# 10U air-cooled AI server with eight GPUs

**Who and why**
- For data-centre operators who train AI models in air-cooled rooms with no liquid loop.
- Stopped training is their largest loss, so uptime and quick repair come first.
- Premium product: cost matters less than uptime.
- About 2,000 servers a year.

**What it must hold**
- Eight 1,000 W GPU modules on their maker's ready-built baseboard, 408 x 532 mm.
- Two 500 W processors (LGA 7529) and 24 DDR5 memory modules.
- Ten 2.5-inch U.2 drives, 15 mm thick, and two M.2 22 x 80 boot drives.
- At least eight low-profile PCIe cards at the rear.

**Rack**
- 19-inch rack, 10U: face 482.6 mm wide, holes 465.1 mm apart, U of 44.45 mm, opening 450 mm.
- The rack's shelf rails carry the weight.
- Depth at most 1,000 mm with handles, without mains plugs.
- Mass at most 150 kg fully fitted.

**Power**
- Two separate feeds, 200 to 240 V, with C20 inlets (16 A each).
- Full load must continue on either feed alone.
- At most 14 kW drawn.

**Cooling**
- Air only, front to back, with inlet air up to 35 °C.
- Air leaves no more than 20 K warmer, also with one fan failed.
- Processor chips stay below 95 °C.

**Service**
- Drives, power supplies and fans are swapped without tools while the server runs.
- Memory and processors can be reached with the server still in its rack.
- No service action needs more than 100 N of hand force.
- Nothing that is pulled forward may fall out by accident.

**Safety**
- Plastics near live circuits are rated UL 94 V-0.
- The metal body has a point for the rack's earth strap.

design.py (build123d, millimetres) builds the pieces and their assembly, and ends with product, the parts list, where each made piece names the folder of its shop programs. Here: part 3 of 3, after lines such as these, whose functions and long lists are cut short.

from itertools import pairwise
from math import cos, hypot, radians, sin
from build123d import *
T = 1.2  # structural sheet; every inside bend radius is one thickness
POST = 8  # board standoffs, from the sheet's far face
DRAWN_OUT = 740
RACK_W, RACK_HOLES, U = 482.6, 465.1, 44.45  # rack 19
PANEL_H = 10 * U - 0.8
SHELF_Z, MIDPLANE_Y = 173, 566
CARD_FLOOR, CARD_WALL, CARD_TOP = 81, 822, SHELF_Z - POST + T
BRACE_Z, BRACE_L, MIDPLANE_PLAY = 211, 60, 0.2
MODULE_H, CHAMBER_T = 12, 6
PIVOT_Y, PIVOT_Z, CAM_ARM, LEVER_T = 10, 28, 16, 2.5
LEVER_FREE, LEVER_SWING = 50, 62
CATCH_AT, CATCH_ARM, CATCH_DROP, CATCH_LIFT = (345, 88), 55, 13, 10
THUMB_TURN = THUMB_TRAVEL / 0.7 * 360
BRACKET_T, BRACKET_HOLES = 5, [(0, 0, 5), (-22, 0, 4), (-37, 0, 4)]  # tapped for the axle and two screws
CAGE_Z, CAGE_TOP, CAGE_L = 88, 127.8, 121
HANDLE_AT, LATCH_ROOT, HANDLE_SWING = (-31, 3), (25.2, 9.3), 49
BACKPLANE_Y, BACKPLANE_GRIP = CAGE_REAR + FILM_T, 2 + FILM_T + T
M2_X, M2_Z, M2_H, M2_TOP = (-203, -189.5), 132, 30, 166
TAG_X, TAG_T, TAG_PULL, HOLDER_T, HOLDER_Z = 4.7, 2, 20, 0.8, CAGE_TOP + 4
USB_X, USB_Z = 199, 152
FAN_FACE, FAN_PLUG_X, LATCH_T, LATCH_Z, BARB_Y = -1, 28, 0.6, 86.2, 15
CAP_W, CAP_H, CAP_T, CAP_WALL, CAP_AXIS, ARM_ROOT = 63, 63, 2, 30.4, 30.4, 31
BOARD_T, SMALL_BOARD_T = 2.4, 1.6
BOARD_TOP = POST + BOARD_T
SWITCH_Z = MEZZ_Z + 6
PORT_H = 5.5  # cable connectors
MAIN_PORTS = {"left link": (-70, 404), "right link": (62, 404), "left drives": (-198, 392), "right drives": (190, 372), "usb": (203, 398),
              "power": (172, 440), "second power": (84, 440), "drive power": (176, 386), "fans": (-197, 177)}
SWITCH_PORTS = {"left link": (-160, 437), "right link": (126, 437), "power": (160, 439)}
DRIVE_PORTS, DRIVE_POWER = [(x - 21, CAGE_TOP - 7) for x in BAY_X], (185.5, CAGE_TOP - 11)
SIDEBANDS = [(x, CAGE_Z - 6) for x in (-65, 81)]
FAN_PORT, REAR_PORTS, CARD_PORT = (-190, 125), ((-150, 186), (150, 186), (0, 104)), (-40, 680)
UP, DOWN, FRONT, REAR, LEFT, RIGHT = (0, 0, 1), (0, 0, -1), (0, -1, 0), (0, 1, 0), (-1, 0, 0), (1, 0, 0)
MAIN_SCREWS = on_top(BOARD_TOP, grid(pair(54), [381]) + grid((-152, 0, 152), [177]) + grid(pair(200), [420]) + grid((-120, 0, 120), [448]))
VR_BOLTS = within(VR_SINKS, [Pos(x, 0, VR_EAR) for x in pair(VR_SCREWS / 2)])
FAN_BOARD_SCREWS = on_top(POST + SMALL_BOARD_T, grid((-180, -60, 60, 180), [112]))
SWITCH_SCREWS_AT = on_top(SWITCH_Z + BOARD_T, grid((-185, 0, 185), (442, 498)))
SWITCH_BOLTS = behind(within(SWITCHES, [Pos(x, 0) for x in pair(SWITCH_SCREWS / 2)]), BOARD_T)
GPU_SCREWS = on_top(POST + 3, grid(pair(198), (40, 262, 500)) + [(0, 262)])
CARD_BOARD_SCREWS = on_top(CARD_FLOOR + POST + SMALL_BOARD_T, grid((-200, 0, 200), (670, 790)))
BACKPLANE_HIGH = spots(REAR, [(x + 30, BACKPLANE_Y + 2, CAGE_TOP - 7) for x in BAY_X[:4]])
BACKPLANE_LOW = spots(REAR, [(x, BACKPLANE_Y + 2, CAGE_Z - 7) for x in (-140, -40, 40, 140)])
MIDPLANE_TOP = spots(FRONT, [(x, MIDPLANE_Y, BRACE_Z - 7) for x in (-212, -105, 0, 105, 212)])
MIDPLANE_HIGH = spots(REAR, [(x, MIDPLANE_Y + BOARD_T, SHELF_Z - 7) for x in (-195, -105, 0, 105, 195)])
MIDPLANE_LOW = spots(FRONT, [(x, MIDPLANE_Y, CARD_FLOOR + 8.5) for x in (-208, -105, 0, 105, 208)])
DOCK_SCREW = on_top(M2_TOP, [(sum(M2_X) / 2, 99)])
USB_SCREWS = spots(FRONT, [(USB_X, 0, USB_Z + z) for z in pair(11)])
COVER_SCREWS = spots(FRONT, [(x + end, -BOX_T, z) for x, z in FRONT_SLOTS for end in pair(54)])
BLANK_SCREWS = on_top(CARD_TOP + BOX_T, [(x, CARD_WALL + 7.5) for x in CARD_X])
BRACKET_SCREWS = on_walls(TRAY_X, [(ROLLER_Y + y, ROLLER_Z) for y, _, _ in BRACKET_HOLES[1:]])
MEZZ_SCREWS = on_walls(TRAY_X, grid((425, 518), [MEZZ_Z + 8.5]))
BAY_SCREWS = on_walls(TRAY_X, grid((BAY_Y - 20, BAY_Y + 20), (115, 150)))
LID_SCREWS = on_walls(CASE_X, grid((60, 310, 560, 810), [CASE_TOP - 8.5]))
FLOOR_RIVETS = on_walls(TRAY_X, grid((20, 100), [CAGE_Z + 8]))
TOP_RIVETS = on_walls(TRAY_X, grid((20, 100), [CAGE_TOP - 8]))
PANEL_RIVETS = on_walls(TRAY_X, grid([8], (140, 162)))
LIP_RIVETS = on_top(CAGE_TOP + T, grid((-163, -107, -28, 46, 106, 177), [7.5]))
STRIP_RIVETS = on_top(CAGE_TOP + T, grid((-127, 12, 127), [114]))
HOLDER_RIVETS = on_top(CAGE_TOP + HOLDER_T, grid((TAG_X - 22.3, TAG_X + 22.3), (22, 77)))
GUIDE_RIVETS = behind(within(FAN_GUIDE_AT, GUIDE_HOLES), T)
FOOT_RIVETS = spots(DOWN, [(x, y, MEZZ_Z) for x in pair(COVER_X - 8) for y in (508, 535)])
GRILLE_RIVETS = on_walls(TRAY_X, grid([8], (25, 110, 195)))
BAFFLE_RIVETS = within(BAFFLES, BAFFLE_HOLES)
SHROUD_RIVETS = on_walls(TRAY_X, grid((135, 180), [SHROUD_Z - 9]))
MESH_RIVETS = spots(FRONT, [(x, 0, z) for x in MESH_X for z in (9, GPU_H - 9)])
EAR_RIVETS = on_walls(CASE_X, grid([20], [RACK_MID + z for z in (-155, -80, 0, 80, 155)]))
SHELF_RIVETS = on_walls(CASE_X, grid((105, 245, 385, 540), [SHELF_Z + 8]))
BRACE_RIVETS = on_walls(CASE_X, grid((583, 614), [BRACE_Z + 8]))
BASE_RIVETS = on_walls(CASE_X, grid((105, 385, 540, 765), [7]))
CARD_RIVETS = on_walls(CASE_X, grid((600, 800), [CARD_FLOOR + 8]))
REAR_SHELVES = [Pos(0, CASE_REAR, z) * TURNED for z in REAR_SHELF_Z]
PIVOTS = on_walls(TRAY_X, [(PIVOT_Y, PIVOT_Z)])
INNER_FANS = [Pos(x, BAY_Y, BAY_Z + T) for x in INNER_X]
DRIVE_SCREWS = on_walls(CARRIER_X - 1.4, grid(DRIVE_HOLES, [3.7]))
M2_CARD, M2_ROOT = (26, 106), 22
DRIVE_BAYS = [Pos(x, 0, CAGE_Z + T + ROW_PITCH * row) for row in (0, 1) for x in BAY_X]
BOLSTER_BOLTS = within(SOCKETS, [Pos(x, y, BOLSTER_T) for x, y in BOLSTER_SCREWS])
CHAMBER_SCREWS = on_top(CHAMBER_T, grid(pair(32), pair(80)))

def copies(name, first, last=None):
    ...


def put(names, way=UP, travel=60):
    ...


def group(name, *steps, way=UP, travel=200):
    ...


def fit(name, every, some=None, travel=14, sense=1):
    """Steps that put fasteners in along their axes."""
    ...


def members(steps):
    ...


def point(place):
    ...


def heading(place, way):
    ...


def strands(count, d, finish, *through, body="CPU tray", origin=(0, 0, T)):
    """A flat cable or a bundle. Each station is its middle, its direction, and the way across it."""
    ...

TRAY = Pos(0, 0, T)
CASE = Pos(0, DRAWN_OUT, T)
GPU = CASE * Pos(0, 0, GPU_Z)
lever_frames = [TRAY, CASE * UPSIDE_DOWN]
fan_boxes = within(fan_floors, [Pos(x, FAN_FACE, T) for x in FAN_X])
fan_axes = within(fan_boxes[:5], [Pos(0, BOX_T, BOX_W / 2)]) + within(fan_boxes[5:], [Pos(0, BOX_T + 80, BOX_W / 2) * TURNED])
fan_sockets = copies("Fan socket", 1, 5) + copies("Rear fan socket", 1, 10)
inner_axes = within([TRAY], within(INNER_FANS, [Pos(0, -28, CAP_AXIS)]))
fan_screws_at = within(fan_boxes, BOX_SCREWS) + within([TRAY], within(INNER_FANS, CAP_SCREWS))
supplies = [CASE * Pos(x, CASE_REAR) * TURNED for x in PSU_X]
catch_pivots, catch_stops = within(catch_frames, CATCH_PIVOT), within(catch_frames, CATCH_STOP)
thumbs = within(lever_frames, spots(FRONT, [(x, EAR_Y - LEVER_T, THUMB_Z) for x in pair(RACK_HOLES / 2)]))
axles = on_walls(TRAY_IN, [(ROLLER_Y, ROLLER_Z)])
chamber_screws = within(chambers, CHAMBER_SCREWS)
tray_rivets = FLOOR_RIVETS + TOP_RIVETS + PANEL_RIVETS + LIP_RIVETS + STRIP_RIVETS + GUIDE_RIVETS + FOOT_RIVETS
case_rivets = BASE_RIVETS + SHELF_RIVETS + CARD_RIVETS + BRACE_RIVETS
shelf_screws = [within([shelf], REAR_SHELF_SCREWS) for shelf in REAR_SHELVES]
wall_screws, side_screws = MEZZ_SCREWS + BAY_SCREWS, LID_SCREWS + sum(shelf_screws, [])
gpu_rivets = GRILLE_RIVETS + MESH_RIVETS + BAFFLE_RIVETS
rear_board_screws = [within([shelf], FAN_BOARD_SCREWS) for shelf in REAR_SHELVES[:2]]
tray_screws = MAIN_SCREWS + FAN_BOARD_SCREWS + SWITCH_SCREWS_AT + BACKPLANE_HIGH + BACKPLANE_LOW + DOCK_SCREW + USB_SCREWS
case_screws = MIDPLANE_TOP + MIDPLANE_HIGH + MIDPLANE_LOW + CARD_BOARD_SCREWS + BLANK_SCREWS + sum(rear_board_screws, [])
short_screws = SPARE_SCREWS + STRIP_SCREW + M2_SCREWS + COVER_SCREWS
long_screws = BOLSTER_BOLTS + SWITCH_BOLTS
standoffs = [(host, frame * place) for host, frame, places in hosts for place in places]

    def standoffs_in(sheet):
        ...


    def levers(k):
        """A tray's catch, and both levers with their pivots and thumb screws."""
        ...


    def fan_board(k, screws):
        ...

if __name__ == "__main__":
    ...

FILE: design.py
    def fan_module(k):
        fan, out = f"Front fan-{k}" if k <= 5 else f"Rear fan-{k - 5}", heading(fan_boxes[k - 1], FRONT)
        return group(f"fan {k}", put(f"Fan box-{k}"), put(f"Fan latch-{k}"), put([fan, fan.replace("-", " rotor-")], tuple(-c for c in out), 90),
                     *fit("Fan screw", fan_screws_at, fan_screws_at[4 * k - 4:4 * k]), way=out, travel=100)

    def inner_fan(k):
        return group(f"inner fan {k}", put([f"Inner fan-{k}", f"Inner fan rotor-{k}"]), put(f"Fan carrier-{k}", UP, 75),
                     *fit("Fan screw", fan_screws_at, fan_screws_at[56 + 4 * k:60 + 4 * k]), travel=80)

    def drive(k):
        screws = copies("Drive screw", 4 * k - 3, 4 * k)
        return group(f"drive {k}", put(f"Drive carrier-{k}"), put(f"Drive latch-{k}"), put(f"Drive handle-{k}"), put(f"Handle screw-{k}"), put(f"Drive-{k}"),
                     put(screws[:2], LEFT, 10), put(screws[2:], RIGHT, 10))[:1]

    def boot_drive(k):
        return group(f"boot drive {k}", put(f"M2 carrier-{k}"), put(f"M2 card-{k}", RIGHT), put(f"M2 screw-{k}", RIGHT), way=FRONT, travel=120)

    def cpu_sink(k):
        right, left = 2 * k - 1, 2 * k
        return group(f"sink {k}", put(f"Sink base-{k}"), put(copies("Outer heat pipe", right, left) + copies("Inner heat pipe", right, left)),
                     put([f"Centre fins-{k}"] + copies("Side fins", right, left) + copies("Corner fins", 4 * k - 3, 4 * k)),
                     put(f"Forward fins-{right}", RIGHT, 80), put(f"Forward fins-{left}", LEFT, 80), put(f"Sink top plate-{k}"))

    def tray_fit(*places):
        return fit("Tray screw", tray_screws, sum(places, []))

    def tray_rivet(*places):
        return fit("Tray rivet", tray_rivets, sum(places, []))

    tray_steps = [
        put("Tray pan-1"), put(standoffs_in("Tray pan-1"), DOWN, 12), *fan_board(1, tray_fit(FAN_BOARD_SCREWS)),
        *group("motherboard", put("Motherboard-1"), put(copies("Memory socket", 1, 24) + copies("Memory latches", 1, 24)), put(copies("CPU socket", 1, 2)),
               *group("backplates", put(copies("Backplate", 1, 2)), put(copies("Backplate stud", 1, 8), DOWN), put(copies("Backplate film", 1, 2)), way=DOWN, travel=30),
               put(copies("Bolster plate", 1, 2)), *fit("Long screw", long_screws, BOLSTER_BOLTS)),
        *tray_fit(MAIN_SCREWS), put(copies("Regulator sink", 1, 2), UP, 200), *fit("Regulator screw", VR_BOLTS),
        put(copies("CPU", 1, 2), UP, 200), *cpu_sink(1), *cpu_sink(2), put(copies("Sink spring", 1, 8), UP, 200), put(copies("Sink nut", 1, 8), UP, 200),
        put("Air shroud-1", UP, 120), *fit("Shroud rivet", SHROUD_RIVETS),
        *group("drive cage", put("Cage floor-1"), put(copies("Fan divider", 1, 2), DOWN), put(copies("Divider", 1, 6)), put("Cage top-1"), put("Service tag-1"), put("Tag holder-1"),
               *fit("Holder rivet", HOLDER_RIVETS), put("Backplane strip-1"), *tray_rivet(STRIP_RIVETS),
               *group("backplane", put("Backplane-1"), put(copies("Drive socket", 1, 10), FRONT), put("Backplane film-1", FRONT), way=REAR, travel=30), *tray_fit(BACKPLANE_HIGH, BACKPLANE_LOW),
               *group("M.2 cage", put("M2 cage-1"), put("M2 dock-1", DOWN), *tray_fit(DOCK_SCREW)), *fit("Short screw", short_screws, short_screws[:7]),
               *group("front", put("Front panel-1"), put("USB block-1", REAR), *tray_fit(USB_SCREWS), put(copies("Slot cover", 1, 3) + ["Port cover-1"], FRONT),
                      *fit("Short screw", short_screws, COVER_SCREWS), way=FRONT, travel=50), *tray_rivet(LIP_RIVETS)),
        *tray_rivet(FLOOR_RIVETS, TOP_RIVETS, PANEL_RIVETS),
        *group("mezzanine", put("Mezzanine-1"), put(copies("Low standoff", 1, 6), DOWN, 12),
               *group("switch board", put("Switch board-1"), put(copies("PCIe switch", 1, 4) + copies("Inner fan socket", 1, 4) + copies("Tray plug", 1, 7) + copies("Guide block", 1, 2)),
                      put(copies("Thermal pad", 1, 4)), put(copies("Switch sink", 1, 4)), *fit("Long screw", long_screws, SWITCH_BOLTS)),
               *tray_fit(SWITCH_SCREWS_AT), put("Switch cover-1", REAR, 80), *tray_rivet(FOOT_RIVETS)),
        *fit("Wall screw", wall_screws, MEZZ_SCREWS),
        *group("fan bay", put("Fan bay-1"), put(copies("Fan guide", 1, 8), UP, 80), *tray_rivet(GUIDE_RIVETS)), *fit("Wall screw", wall_screws, BAY_SCREWS),
        put(copies("Roller bracket", 1, 2)), *fit("Bracket screw", BRACKET_SCREWS), *fit("Roller", axles), *fit("Roller axle", axles), *levers(1)]
    gpu_steps = [
        put("GPU pan-1"), put(standoffs_in("GPU pan-1"), DOWN, 12),
        *group("baseboard", put("GPU baseboard-1"), put(copies("GPU module", 1, 8) + copies("Tray plug", 8, 14) + copies("Guide block", 3, 4)),
               put(copies("Link switch heat sink", 1, 2)), travel=280), *fit("Baseboard screw", GPU_SCREWS),
        *[step for k in range(1, 9) for step in group(f"GPU sink {k}", put(f"Vapour chamber-{k}"), put(f"GPU fins-{k}", RIGHT, 80), travel=250)],
        *fit("Chamber screw", chamber_screws), put(copies("GPU baffle", 1, 2), UP, 260), *fit("GPU rivet", gpu_rivets, BAFFLE_RIVETS),
        *group("grille", put("GPU front frame-1"), *[put(panel, REAR) for panel in copies("GPU mesh", 1, 4)], *fit("GPU rivet", gpu_rivets, MESH_RIVETS), way=FRONT, travel=30),
        *fit("GPU rivet", gpu_rivets, GRILLE_RIVETS), *levers(2)]

    def case_fit(*places):
        return fit("Chassis screw", case_screws, sum(places, []))

    def case_rivet(places):
        return fit("Chassis rivet", case_rivets, places)

    def fan_shelf(k):
        board = [put(standoffs_in(f"Fan shelf-{k}"), DOWN, 12), *fan_board(k + 1, case_fit(rear_board_screws[k - 1])),
                 put(copies("Fan divider", 2 * k + 1, 2 * k + 2))] if k < 3 else []
        return [*group(f"fan shelf {k}", put(f"Fan shelf-{k}"), *board, travel=300), *fit("Side screw", side_screws, shelf_screws[k - 1])]

    ears, ear_pins = ("Right ear-1", "Left ear-1"), (copies("Cam pin", 1, 2) + copies("Cam pin", 5, 6), copies("Cam pin", 3, 4))
    fans, inner_fans = [fan_module(k) for k in range(1, 16)], [inner_fan(k) for k in range(1, 5)]
    drives, boot_drives = [drive(k) for k in range(1, 11)], [boot_drive(k) for k in (1, 2)]
    order = [
        put("Chassis floor-1"), put("Supply divider-1"), put("Chassis side-1", LEFT), put("Chassis side-2", RIGHT), *case_rivet(BASE_RIVETS),
        *group("midplane frame", put("Midplane-1"), put(copies("Bus bar", 1, 2) + copies("Midplane socket", 1, 14) + copies("Guide pin", 1, 4), FRONT),
               put(copies("Supply socket", 1, 6) + copies("Guide nut", 1, 4), REAR), put("GPU shelf-1", FRONT), *case_fit(MIDPLANE_HIGH),
               *group("card tray", put("Card tray-1"), put(standoffs_in("Card tray-1"), DOWN, 12), put("Card board-1", UP, 100), *case_fit(CARD_BOARD_SCREWS),
                      put(copies("Card blank", 1, 10), UP, 90), *case_fit(BLANK_SCREWS), way=REAR, travel=40), *case_fit(MIDPLANE_LOW),
               put("Midplane brace-1", REAR), *case_fit(MIDPLANE_TOP), travel=450),
        *case_rivet(SHELF_RIVETS + CARD_RIVETS + BRACE_RIVETS), *fan_shelf(1), *fan_shelf(2), *fan_shelf(3),
        *group("lid", put("Lid-1"), put("Earth stud-1", FRONT, 20), travel=100), *fit("Side screw", side_screws, LID_SCREWS),
        *[step for k in (1, 2) for step in group(f"ear {k}", put(ears[k - 1]), put(ear_pins[k - 1], (LEFT, RIGHT)[k - 1], 12),
                                                 put(f"Control panel-{3 - k}", FRONT), way=FRONT, travel=50)], *fit("Ear rivet", EAR_RIVETS),
        *sum(fans[5:], []), put(copies("Power supply", 1, 6) + copies("Supply latch", 1, 6) + copies("Supply inlet", 1, 12), REAR, 280),
        *group("GPU tray", *gpu_steps, way=FRONT, travel=600),
        *group("CPU tray", *tray_steps, *sum(fans[:5] + inner_fans + boot_drives + drives, []),
               *[put([f"@drive {k}" for k in range(first, 11, 2)], FRONT, 130) for first in (1, 2)], way=FRONT, travel=30)]

    # Motion

    bodies = {"chassis": ["Chassis floor-1"]}
    joints, stops, limbs = [], [], []

    def joint(name, kind, on, parts, at, axis, span=None, ends=(), **more):
        """A body of these parts, taken out of the body that it moves on."""
        bodies[name] = parts
        bodies[on] = [part for part in bodies[on] if part not in parts]
        joints.append({"name": name, "type": kind, "on": on, "moves": name, "at": point(at), "axis": heading(at, axis), **({"range": span} if span else {}), **more})
        stops.extend({"joint": name, "at": end, "between": between} for end, *between in ends)

    def limb(name, of, box, at, axis, angle):
        limbs.append({"name": name, "of": of, "box": box, "at": at, "axis": axis, "range": [0, angle]})
        return {name: angle}

    def frames_point(frame, *xyz):
        return point(frame * Pos(*xyz))

    for k, (tray, steps, frame) in enumerate((("CPU tray", tray_steps, TRAY), ("GPU tray", gpu_steps, GPU)), 1):
        free = {f"lever {n}": LEVER_FREE for n in (2 * k - 1, 2 * k)} | {f"catch {k}": CATCH_LIFT}
        if k == 1:
            joint(tray, "slide", "chassis", members(steps), CASE * Pos(0, 0, 80), REAR, [0, DRAWN_OUT], [(DRAWN_OUT, "Tray pan-1", "Chassis floor-1")], after=free, comes_out=True)
        else:
            joint(tray, "slide", "chassis", members(steps), GPU, FRONT, [0, 580], [(0, "GPU pan-1", "GPU shelf-1")], after=free, comes_out=True)
        joint(f"catch {k}", "hinge", tray, [f"Tray catch-{k}"], catch_pivots[k - 1], UP, [0, CATCH_LIFT], [(end, f"Tray catch-{k}", f"Stop pin-{4 + k}") for end in (0, CATCH_LIFT)])
        for n, lever in enumerate((f"Left lever-{k}", f"Right lever-{k}"), 2 * k - 1):
            thumb = f"Thumb screw-{n}"
            swing = (LEVER_SWING, LEVER_FREE)[k - 1]
            joint(f"lever {n}", "hinge", tray, [lever, f"Thumb screw ferrule-{n}", thumb], lever_frames[k - 1] * Pos(PIVOTS[1 - n % 2].position), RIGHT, [0, swing],
                  [(0, lever, f"Stop pin-{n}")], holds_by=[f"Wave washer-{n}", lever])
            joint(f"thumb screw {n}", "screw", f"lever {n}", [thumb], thumbs[n - 1], DOWN, [0, THUMB_TURN], pitch=0.7)  # it floats on a spring, and only the ear is threaded
    for k, axle in enumerate(axles, 1):
        joint(f"roller {k}", "hinge", "CPU tray", [f"Roller-{k}"], TRAY * axle, UP)
    joint("tag", "slide", "CPU tray", ["Service tag-1"], TRAY * Pos(TAG_X, 40, CAGE_TOP + 1), FRONT, [0, TAG_PULL], holds_by="hand")  # it stays by its own friction

    for k, (steps, frame) in enumerate(zip(fans, fan_boxes), 1):
        freed = limb(f"fan latch {k}", f"Fan latch-{k}", [(-8, -9, 77), (8, 46, 89)], frames_point(frame, 0, 46, LATCH_Z), heading(frame, RIGHT), 3.2)
        fan, rotor = members(steps)[2:4]
        joint(f"fan {k}", "slide", "CPU tray" if k <= 5 else "chassis", members(steps), frame, FRONT, [0, 95], [(0, fan, fan_sockets[k - 1])], after=freed, comes_out=True)
        joint(f"rotor {k}", "hinge", f"fan {k}", [rotor], fan_axes[k - 1], REAR)
    for k, (steps, place) in enumerate(zip(inner_fans, INNER_FANS), 1):
        freed = limb(f"carrier latch {k}", f"Fan carrier-{k}", [(20, -15.3, ARM_ROOT + 1), (34, 15.3, 64)], frames_point(TRAY * place, 31, 0, ARM_ROOT + 1), FRONT, 6)
        joint(f"inner fan {k}", "slide", "CPU tray", members(steps), TRAY * place, UP, [0, 75], [(0, f"Fan carrier-{k}", "Fan bay-1")],
              after=freed, comes_out=True, holds_by="hand")  # while it is lifted; at home its weight and its barb hold it
        joint(f"inner rotor {k}", "hinge", f"inner fan {k}", [f"Inner fan rotor-{k}"], inner_axes[k - 1], REAR)
    for k, (steps, bay) in enumerate(zip(drives, DRIVE_BAYS), 1):
        x, y = LATCH_ROOT
        freed = limb(f"drive latch {k}", f"Drive latch-{k}", [(22, -10, 0), (37, y - 0.1, 16)], frames_point(TRAY * bay, x, y - 0.1, 8), UP, 5)
        joint(f"drive {k}", "slide", "CPU tray", members(steps), TRAY * bay, FRONT, [0, 120], [(0, f"Drive carrier-{k}", f"Divider-{(k - 1) % 5 + 1}")],
              after={f"handle {k}": HANDLE_SWING}, comes_out=True)
        joint(f"handle {k}", "hinge", f"drive {k}", [f"Drive handle-{k}"], TRAY * bay * Pos(*HANDLE_AT, 8), DOWN, [0, HANDLE_SWING],
              after=freed, holds_by=[f"Drive latch-{k}", f"Drive handle-{k}"])

    for k, (steps, x) in enumerate(zip(boot_drives, M2_X), 1):
        frame = TRAY * Pos(x, 0, M2_Z)
        freed = limb(f"boot latch {k}", f"M2 carrier-{k}", [(-5, -10, M2_H - 4), (5, M2_ROOT - 1, M2_H + 2)], frames_point(frame, 0, M2_ROOT - 1, M2_H - 1.3), RIGHT, 4.5)
        joint(f"boot drive {k}", "slide", "CPU tray", members(steps), frame, FRONT, [0, 110], [(0, f"M2 carrier-{k}", "M2 dock-1")], after=freed, comes_out=True)
    for k, frame in enumerate(supplies, 1):
        supply, latch = f"Power supply-{k}", f"Supply latch-{k}"
        joint(f"supply {k}", "slide", "chassis", [supply, latch, *copies("Supply inlet", 2 * k - 1, 2 * k)], frame, FRONT, [0, 270], [(0, supply, f"Supply socket-{k}")],
              after={f"supply latch {k}": 3}, comes_out=True)
        joint(f"supply latch {k}", "hinge", f"supply {k}", [latch], frame * Pos(0, 75, 79.4), RIGHT, [0, 3], flexes=latch)


    def onto(host, how, *names):
        return [[name, host, how] for some in names for name in some]

    joins = [[f"Standoff-{k}", host, "press"] for k, (host, _) in enumerate(standoffs, 1)] + onto("Mezzanine-1", "press", copies("Low standoff", 1, 6))
    joins += onto("Motherboard-1", "solder", copies("Memory socket", 1, 24), copies("CPU socket", 1, 2)) + onto("Backplane-1", "solder", copies("Drive socket", 1, 10))
    joins += onto("Switch board-1", "solder", copies("PCIe switch", 1, 4), copies("Inner fan socket", 1, 4), copies("Tray plug", 1, 7), copies("Guide block", 1, 2))
    joins += onto("GPU baseboard-1", "solder", copies("Tray plug", 8, 14), copies("Guide block", 3, 4))
    joins += onto("Midplane-1", "solder", copies("Bus bar", 1, 2), copies("Midplane socket", 1, 14), copies("Supply socket", 1, 6))
    joins += onto("Cage top-1", "stake", copies("Divider", 1, 6)) + onto("Cage floor-1", "stake", copies("Divider", 1, 6))
    joins += [[socket, f"Fan board-{k // 5 + 1}", "solder"] for k, socket in enumerate(fan_sockets)] + [[f"GPU fins-{k}", f"Vapour chamber-{k}", "solder"] for k in range(1, 9)]
    joins += [[f"Fan latch-{k}", f"Fan box-{k}", "weld"] for k in range(1, 16)]  # spot welds
    joins += [[f"Drive latch-{k}", f"Drive carrier-{k}", "weld"] for k in range(1, 11)]  # ultrasonic
    joins += onto("Tray pan-1", "weld", copies("Fan divider", 1, 2)) + onto("Cage floor-1", "weld", copies("Fan divider", 1, 2))  # pegs, laser-welded flush
    joins += [["Supply divider-1", "Chassis floor-1", "weld"], ["Supply divider-1", "Card tray-1", "stake"], ["Earth stud-1", "Lid-1", "press"]]
    joins += [[f"Thermal pad-{k}", f"Switch sink-{k}", "glue"] for k in range(1, 5)] + onto("Air shroud-1", "snap", copies("Shroud rivet", 1, 4))
    joins += [[f"{host} film-{k}", f"{host}-{k}", "glue"] for host, k in (("Backplate", 1), ("Backplate", 2), ("Backplane", 1))]  # acrylic adhesive backing
    for k, pan in enumerate(("Tray pan-1", "GPU pan-1"), 1):
        two, four = (2 * k - 1, 2 * k), (4 * k - 3, 4 * k)
        joins += onto(pan, "press", copies("Pivot nut", *two), copies("Stop pin", *two), [f"Pivot nut-{4 + k}", f"Stop pin-{4 + k}"]) + onto(f"Backplate-{k}", "press", copies("Backplate stud", *four))
        joins += [[f"Thumb screw ferrule-{n}", f"{hand} lever-{k}", "press"] for n, hand in zip(two, ("Left", "Right"))]
        joins += onto(ears[k - 1], "press", ear_pins[k - 1]) + [[f"Control panel-{3 - k}", ears[k - 1], "glue"], [f"Sink top plate-{k}", f"Centre fins-{k}", "glue"]]
        joins += onto(f"Sink base-{k}", "solder", copies("Outer heat pipe", *two), copies("Inner heat pipe", *two), [f"Centre fins-{k}"], copies("Side fins", *two), copies("Corner fins", *four))
        joins += [[f"Forward fins-{n}", f"{pipe} heat pipe-{n}", "solder"] for n in two for pipe in ("Outer", "Inner")]

    # Pieces

    def made(material, finish, *names, **more):
        return {name: {"folder": name.lower().replace(" ", "_"), "material": material, "finish": finish, **more} for name in names}

    def unit(name, material, finish, grams, **more):
        return {"bought": name, "material": material, "finish": finish, "grams": grams, **more}

    def thread(d, pitch, start, end, male=True):
        return {"male": male, "d": d, "pitch": pitch, "from": start, "to": end}

    def special_screw(name, d, pitch, length, grams, finish="zinc steel"):
        return unit(name, "steel", finish, grams, threads=[thread(d, pitch, (0, 0, 0), (0, 0, -length))])

    def tapped(places, d, pitch, start, end):
        return [thread(d, pitch, point(place * Pos(0, 0, start)), point(place * Pos(0, 0, end)), False) for place in places]

    def connector(name, grams, finish="black plastic", **more):
        return unit(name, "LCP V0 with gold-plated contacts", finish, grams, **more)

    blind_rivet = unit("blind rivet 3.2 x 6, steel, low dome", "mild steel", "zinc steel", 0.6, set=True)
    wafer_screw = special_screw("wafer-head screw M3 x 5", 3, 0.5, 5, 0.4)
    captive = "captive panel screw M4, press-in"
    memory_socket = "DDR5 DIMM socket, 288 contacts, with end latches"
    baseboard = "8-GPU baseboard, complete with its GPU modules of 1000 W each and two link switches"
    supply = "hot-swap power supply 5250 W, 54 V and 12 V, with its own fan and two C20 inlets"
    fan_names = {"Front fan": ("fan 80 x 80 12 V 60 W 130 CFM 1100 Pa", 430), "Rear fan": ("fan 80 x 80 54 V 130 W 175 CFM 2000 Pa", 450), "Inner fan": ("fan 60 x 56 12 V 30 W 70 CFM 1000 Pa", 190)}
    pieces = {
        **made("galvanised steel DX51D", "zinc steel", "Tray pan", "Cage floor", "Cage top", "Backplane strip", "Tag holder", "M2 cage", "Mezzanine", "Switch cover", "Fan bay",
               "Fan guide", "Fan box", "GPU pan", "GPU front frame", "Chassis floor", "Chassis side", "GPU shelf", "Lid", "Left ear", "Right ear", "Card tray", "Card blank", "Fan shelf",
               "Slot cover", "Port cover", "GPU baffle", "Fan divider", "Midplane brace"),
        **made("galvanised steel DX51D", "zinc steel", "Divider", "Supply divider", set=True),
        **made("steel DC01", "nickel", "Front panel", "Left lever", "Right lever", "Tray catch", "GPU mesh", "Roller bracket", "Bolster plate", "Backplate"),
        **made("stainless steel 304", "stainless steel", "Fan latch", flexible=True),
        **made("stainless steel 303", "stainless steel", "Roller"),
        **made("spring steel", "blackened steel", "Sink spring"),
        **made("copper", "nickel", "Sink base"), **made("copper", "tin", "Bus bar"),
        **made("aluminium 1050-H14", "nickel", "Centre fins", "Side fins", "Corner fins", "Forward fins", "GPU fins"),
        **made("aluminium 6063-T6", "aluminium", "Regulator sink", "Switch sink"),
        **made("PC V0", "white plastic", "Sink top plate"), **made("PC V0", "clear", "Air shroud"), **made("ABS", "grey plastic", "Service tag"),
        **made("PC-ABS V0", "black plastic", "Drive carrier", "Drive handle"), **made("PC V0", "black plastic", "M2 carrier", "Backplate film", "Backplane film"),
        **made("PC V0", "#e8791c plastic", "Drive latch"), **made("PC V0", "#ddd3b4 plastic", "Fan carrier"),
        **made("FR4", "#14502c plastic", "Motherboard", "Backplane", "Switch board", "Fan board", "Midplane", "Card board"),
        "Tray screw": {"bought": "ISO7045 M3x6"}, "Chassis screw": {"bought": "ISO7045 M3x6"}, "Baseboard screw": {"bought": "ISO7045 M3x6"},
        "Short screw": {"bought": "ISO7045 M3x5"}, "Long screw": {"bought": "ISO7045 M3x8"}, "Regulator screw": {"bought": "ISO7045 M3x12"}, "Chamber screw": {"bought": "ISO7045 M3x12"},
        "Bracket screw": {"bought": "ISO7380 M4x6"}, "Wave washer": {"bought": "DIN137 M6"}, "Pivot nut": {"bought": "CLINCH M4"}, "Guide nut": {"bought": "ISO4032 M3"}, "Backplate stud": {"bought": "STUD M4x16"},
        "Earth stud": {"bought": "STUD M4x10"},
        "Standoff": {"bought": "STANDOFF M3x8"}, "Low standoff": {"bought": "STANDOFF M3x6"}, "Stop pin": {"bought": "STANDOFF M4x5"},
        "Tray rivet": blind_rivet, "Chassis rivet": blind_rivet, "GPU rivet": blind_rivet, "Holder rivet": blind_rivet,
        "Ear rivet": unit("blind rivet 3.2 x 8, steel, low dome", "mild steel", "zinc steel", 0.7, set=True),
        "Shroud rivet": unit("removable push rivet 3.2 x 6", "PA66 V0", "black plastic", 0.1, flexible=True),
        "Cam pin": unit("self-clinching pilot pin 6 x 8 with a collar of 12", "hardened steel", "zinc steel", 4),
        "Thermal pad": unit("thermal pad 34 x 34 x 1.5, 6 W/mK, one side adhesive", "silicone", "grey rubber", 5),
        "Roller axle": special_screw("low-head shoulder screw 8 x 4.4, M5, with locking patch", 5, 0.8, BRACKET_T, 4),
        "Lever pivot": special_screw("low-head shoulder screw 6 x 3.1, M4, with locking patch", 4, 0.7, 3.4, 2.5),
        "Drive screw": wafer_screw, "Wall screw": wafer_screw, "Side screw": wafer_screw,
        "Handle screw": special_screw("washer-head screw for plastics 2.2 x 6", 2.2, -1, 6, 0.4, "blackened steel"),
        "M2 screw": special_screw("wafer-head screw for plastics 2 x 5", 2, -0.6, 5, 0.2),
        "Fan screw": special_screw("self-tapping fan screw 5 x 6, low head", 5, -1.6, 6, 1.2, "blackened steel"),
        "Thumb screw ferrule": unit(captive, "steel", "nickel", 4, threads=tapped([Pos()], 4, 0.7, -LEVER_T, 6)),
        "Thumb screw": unit(captive, "steel", "nickel", 3, threads=[thread(4, 0.7, (0, 0, 2), (0, 0, -6.3))]),
        "Sink nut": unit("heat sink sleeve nut M4 x 28, T30", "steel", "blackened steel", 7, threads=tapped([Pos()], 4, 0.7, 0, 12)),
        "Outer heat pipe": unit("heat pipe 6 x 226, sintered copper, bent", "copper", "nickel", 24),
        "Inner heat pipe": unit("heat pipe 6 x 246, sintered copper, bent", "copper", "nickel", 26),
        "CPU": unit("processor LGA 7529, 500 W", "nickel-plated copper lid on a substrate", "nickel", 220),
        "CPU socket": connector("processor socket LGA 7529", 70),
        "PCIe switch": unit("PCIe 5.0 switch chip 35 x 35, 40 W", "lidded BGA", "nickel", 15),
        "Memory socket": connector(memory_socket, 9, "#16305e plastic"), "Memory latches": connector(memory_socket, 2, "#d8d2ae plastic"),
        "Drive socket": connector("U.2 socket SFF-8639, vertical", 4),
        "Drive": unit("U.2 NVMe drive 2.5 in x 15, 20 W", "aluminium", "aluminium", 150, threads=tapped(DRIVE_SCREWS, 3, 0.5, -1.9, -5.5)),
        "M2 card": unit("M.2 2280 NVMe card, 6 W", "FR4", "#14502c plastic", 9),
        "M2 dock": connector("two-bay M.2 hot-swap dock with cable", 45, threads=tapped(DOCK_SCREW, 3, 0.5, -T, -7)),
        "USB block": connector("panel-mount double USB 3.0 socket with cables", 30, threads=tapped(USB_SCREWS, 3, 0.5, -T, -7)),
        "Fan socket": connector("blind-mate fan socket, right angle, coded 12 V, float 1", 2), "Rear fan socket": connector("blind-mate fan socket, right angle, coded 54 V, float 1", 2),
        "Inner fan socket": connector("blind-mate fan socket, vertical, float 1", 1),
        "Tray plug": connector("backplane plug for signal and power, right angle, 200 A", 12), "Midplane socket": connector("backplane socket for signal and power, 200 A", 9),
        "Guide block": unit("backplane guide block", "zinc", "nickel", 9), "Guide pin": special_screw("backplane guide pin 4 x 25 with M3 stud", 3, 0.5, 6, 3, "nickel"),
        "Supply socket": connector("card-edge power socket, 150 A return and two rails of 100 A", 14),
        "Power supply": unit(supply, "steel case", "zinc steel", 2900), "Supply latch": unit(supply, "spring steel", "stainless steel", 6, flexible=True),
        "Supply inlet": unit(supply, "PA66 V0 with nickel-plated pins", "black plastic", 15),
        "Control panel": unit("self-adhesive membrane panel with power key and lamps, V-0 polycarbonate film", "PC V0", "dark grey plastic", 3),
        "GPU baseboard": unit(baseboard, "FR4", "black plastic", 6000), "GPU module": unit(baseboard, "FR4", "black plastic", 900, threads=tapped(CHAMBER_SCREWS, 3, 0.5, MODULE_H - CHAMBER_T, -CHAMBER_T)),
        "Link switch heat sink": unit(baseboard, "aluminium", "nickel", 400),
        "Vapour chamber": unit("vapour chamber 87 x 170 x 6 with sixteen heat pipes of 8", "copper", "nickel", 1300),
        **{name: unit(rating, "PBT V0", "#34323c plastic", 0.7 * grams) for name, (rating, grams) in fan_names.items()},
        **{name + " rotor": unit(rating, "PBT V0", "black plastic", 0.3 * grams) for name, (rating, grams) in fan_names.items()},
    }


    def on_main(port, way, spread):
        return (*MAIN_PORTS[port], BOARD_TOP + PORT_H), way, spread

    def on_switch(port):
        x, y = SWITCH_PORTS[port]
        return (x, y - 4, SWITCH_Z + BOARD_T + 3), REAR, RIGHT

    def on_backplane(x, z, spread=UP):
        return (x, BACKPLANE_Y + 2 + PORT_H, z), FRONT, spread

    cables = strands(10, 2.3, "aluminium", on_main("left link", UP, REAR), ((-92, 404, 34), LEFT, REAR), ((-176, 404, 34), LEFT, REAR), ((-192, 400, 70), UP, RIGHT), on_switch("left link"))
    cables += strands(10, 2.3, "aluminium", on_main("right link", UP, REAR), ((84, 404, 34), RIGHT, REAR), ((168, 400, 34), RIGHT, REAR), ((172, 402, 70), UP, RIGHT), on_switch("right link"))
    for k, port in enumerate(DRIVE_PORTS):
        if k < 2:
            run = [on_main("left drives", UP, RIGHT), ((-196, 372, 112 + 3 * k), FRONT, RIGHT), ((-199, 262, 118 + 3 * k), FRONT, RIGHT), ((-205 + 2 * k, 195, 116), FRONT, UP)]
        else:
            run = [on_main("right drives", UP, RIGHT), ((180, 340, 80 + 3 * k), FRONT, UP), ((188 + 2 * k, 200, 108), FRONT, UP)]
        turn = ((port[0] + (-14 if k < 2 else 16), 163 + 3 * (k % 3), port[1]), RIGHT if k < 2 else LEFT, UP)
        cables += strands(5, 2.3, "aluminium", *run, turn, on_backplane(*port))
    for side, port, (x, z) in zip((-1, 1), ("left drives", "right drives"), SIDEBANDS):
        cables += strands(1, 2.5, "white plastic", on_main(port, UP, RIGHT), ((side * 201, 345, 62), FRONT, UP), ((side * 201, 215, 84), FRONT, UP),
                          ((x + side * 30, 148, z), (-side, 0, 0), UP), on_backplane(x, z))
    for shift, colour in ((-3, "yellow plastic"), (3, "black plastic")):  # the motherboard takes 149 A with its memory, through two headers of twelve contacts a pole
        cables += strands(2, 3.2, colour, on_main("drive power", UP, RIGHT), ((183 + shift, 335, 125), FRONT, UP), ((186 + shift, 255, 135), FRONT, RIGHT),
                          ((178 + shift, 175, 122), FRONT, RIGHT), on_backplane(DRIVE_POWER[0] + shift, DRIVE_POWER[1]))
        for port, dx in (("power", 4.5), ("second power", -4.5)):
            cables += strands(2, 4.5, colour, on_main(port, UP, RIGHT), ((184 + dx, 410 + shift, 55 + shift), FRONT, RIGHT), ((180 + dx, 394 + 2 * shift, 84), UP, RIGHT), on_switch("power"))
    cables += strands(2, 5.5, "black rubber", ((USB_X, 30, USB_Z), REAR, UP), ((198, 125, 150), REAR, (1.8, 0, 0)), ((203, 340, 135), REAR, (1.5, 0, 0)), on_main("usb", DOWN, REAR))
    cables += strands(2, 4, "black rubber", ((sum(M2_X) / 2, 113, 147), REAR, UP), ((-207, 170, 120), REAR, UP), ((-207, 350, 70), REAR, UP), on_main("left drives", DOWN, REAR))
    for shift, colour in ((-1.5, "red plastic"), (1.5, "black plastic")):
        cables += strands(3, 2.2, colour, on_main("fans", UP, RIGHT), ((-204 + shift, 152, 34), FRONT, UP), ((FAN_PORT[0] + shift, FAN_PORT[1], POST + SMALL_BOARD_T + PORT_H), DOWN, RIGHT))
    ends = [point(shelf * Pos(*FAN_PORT, POST + SMALL_BOARD_T + PORT_H)) for shelf in REAR_SHELVES[:2]] + [(*CARD_PORT, CARD_FLOOR + POST + SMALL_BOARD_T + PORT_H)]
    for (x, z), (end_x, end_y, end_z) in zip(REAR_PORTS, ends):
        round_brace = [((x, 615, z), REAR, RIGHT), ((x + 20, 643, 240), UP, RIGHT)] if end_z > BRACE_Z else []
        cables += strands(2, 4, "black rubber", ((x, MIDPLANE_Y + BOARD_T + PORT_H, z), REAR, RIGHT), *round_brace, ((end_x, end_y - 45, end_z + 20), REAR, RIGHT),
                          ((end_x, end_y, end_z), DOWN, RIGHT), body="chassis", origin=point(CASE))


    def both(name, value):
        return {f"{name} {n}": value for n in (1, 2)}

    show = [(0.2, {"drive latch 8": 5, "carrier latch 2": 6}), (0.3, {"handle 8": HANDLE_SWING}), (0.7, {"drive 8": 100, "inner fan 2": 70}), (0.7, {"drive 8": 0, "inner fan 2": 0}),
            (0.3, {"handle 8": 0, "catch 1": CATCH_LIFT, **both("lever", LEVER_FREE)}), (0.2, {"drive latch 8": 0, "carrier latch 2": 0}), (1.6, {"CPU tray": DRAWN_OUT}), (0.5, {"catch 1": 0, **both("lever", 0)}),
            (0.5, both("thumb screw", THUMB_TURN)), (1, {f"rotor {k}": 720 for k in range(1, 6)})]

    product = {
        "name": "10U air-cooled 8-GPU server", "yearly": 2000, "pieces": pieces, "bodies": bodies, "joins": joins, "joints": joints, "stops": stops, "limbs": limbs,
        "cables": cables, "order": order, "show": [{"move": move, "seconds": seconds} for seconds, move in show],
        "spec": {
            "mates": [["Right ear-1", "rack 19 10U"], ["Drive-1", "drive 2.5"], ["M2 card-1", "M.2 card"], ["Front fan-1", "fan 80"], ["Inner fan-1", "fan 60"],
                      ["Card blank-1", "PCIe bracket"], ["Supply inlet-1", "C20"]],
            "swap": {"pull": FRONT, "grip": "Drive handle-8", "release": "drive latch 8", "tools": False},
            "air": {"in": FRONT, "watts": 12000, "rise": 20, "inlet": 35}, "amps": {"Bus bar-1": 175, "Bus bar-2": 175},
            "volts": 230, "watts": 12000, "size": [RACK_W, None, PANEL_H], "grams": 133000},
    }
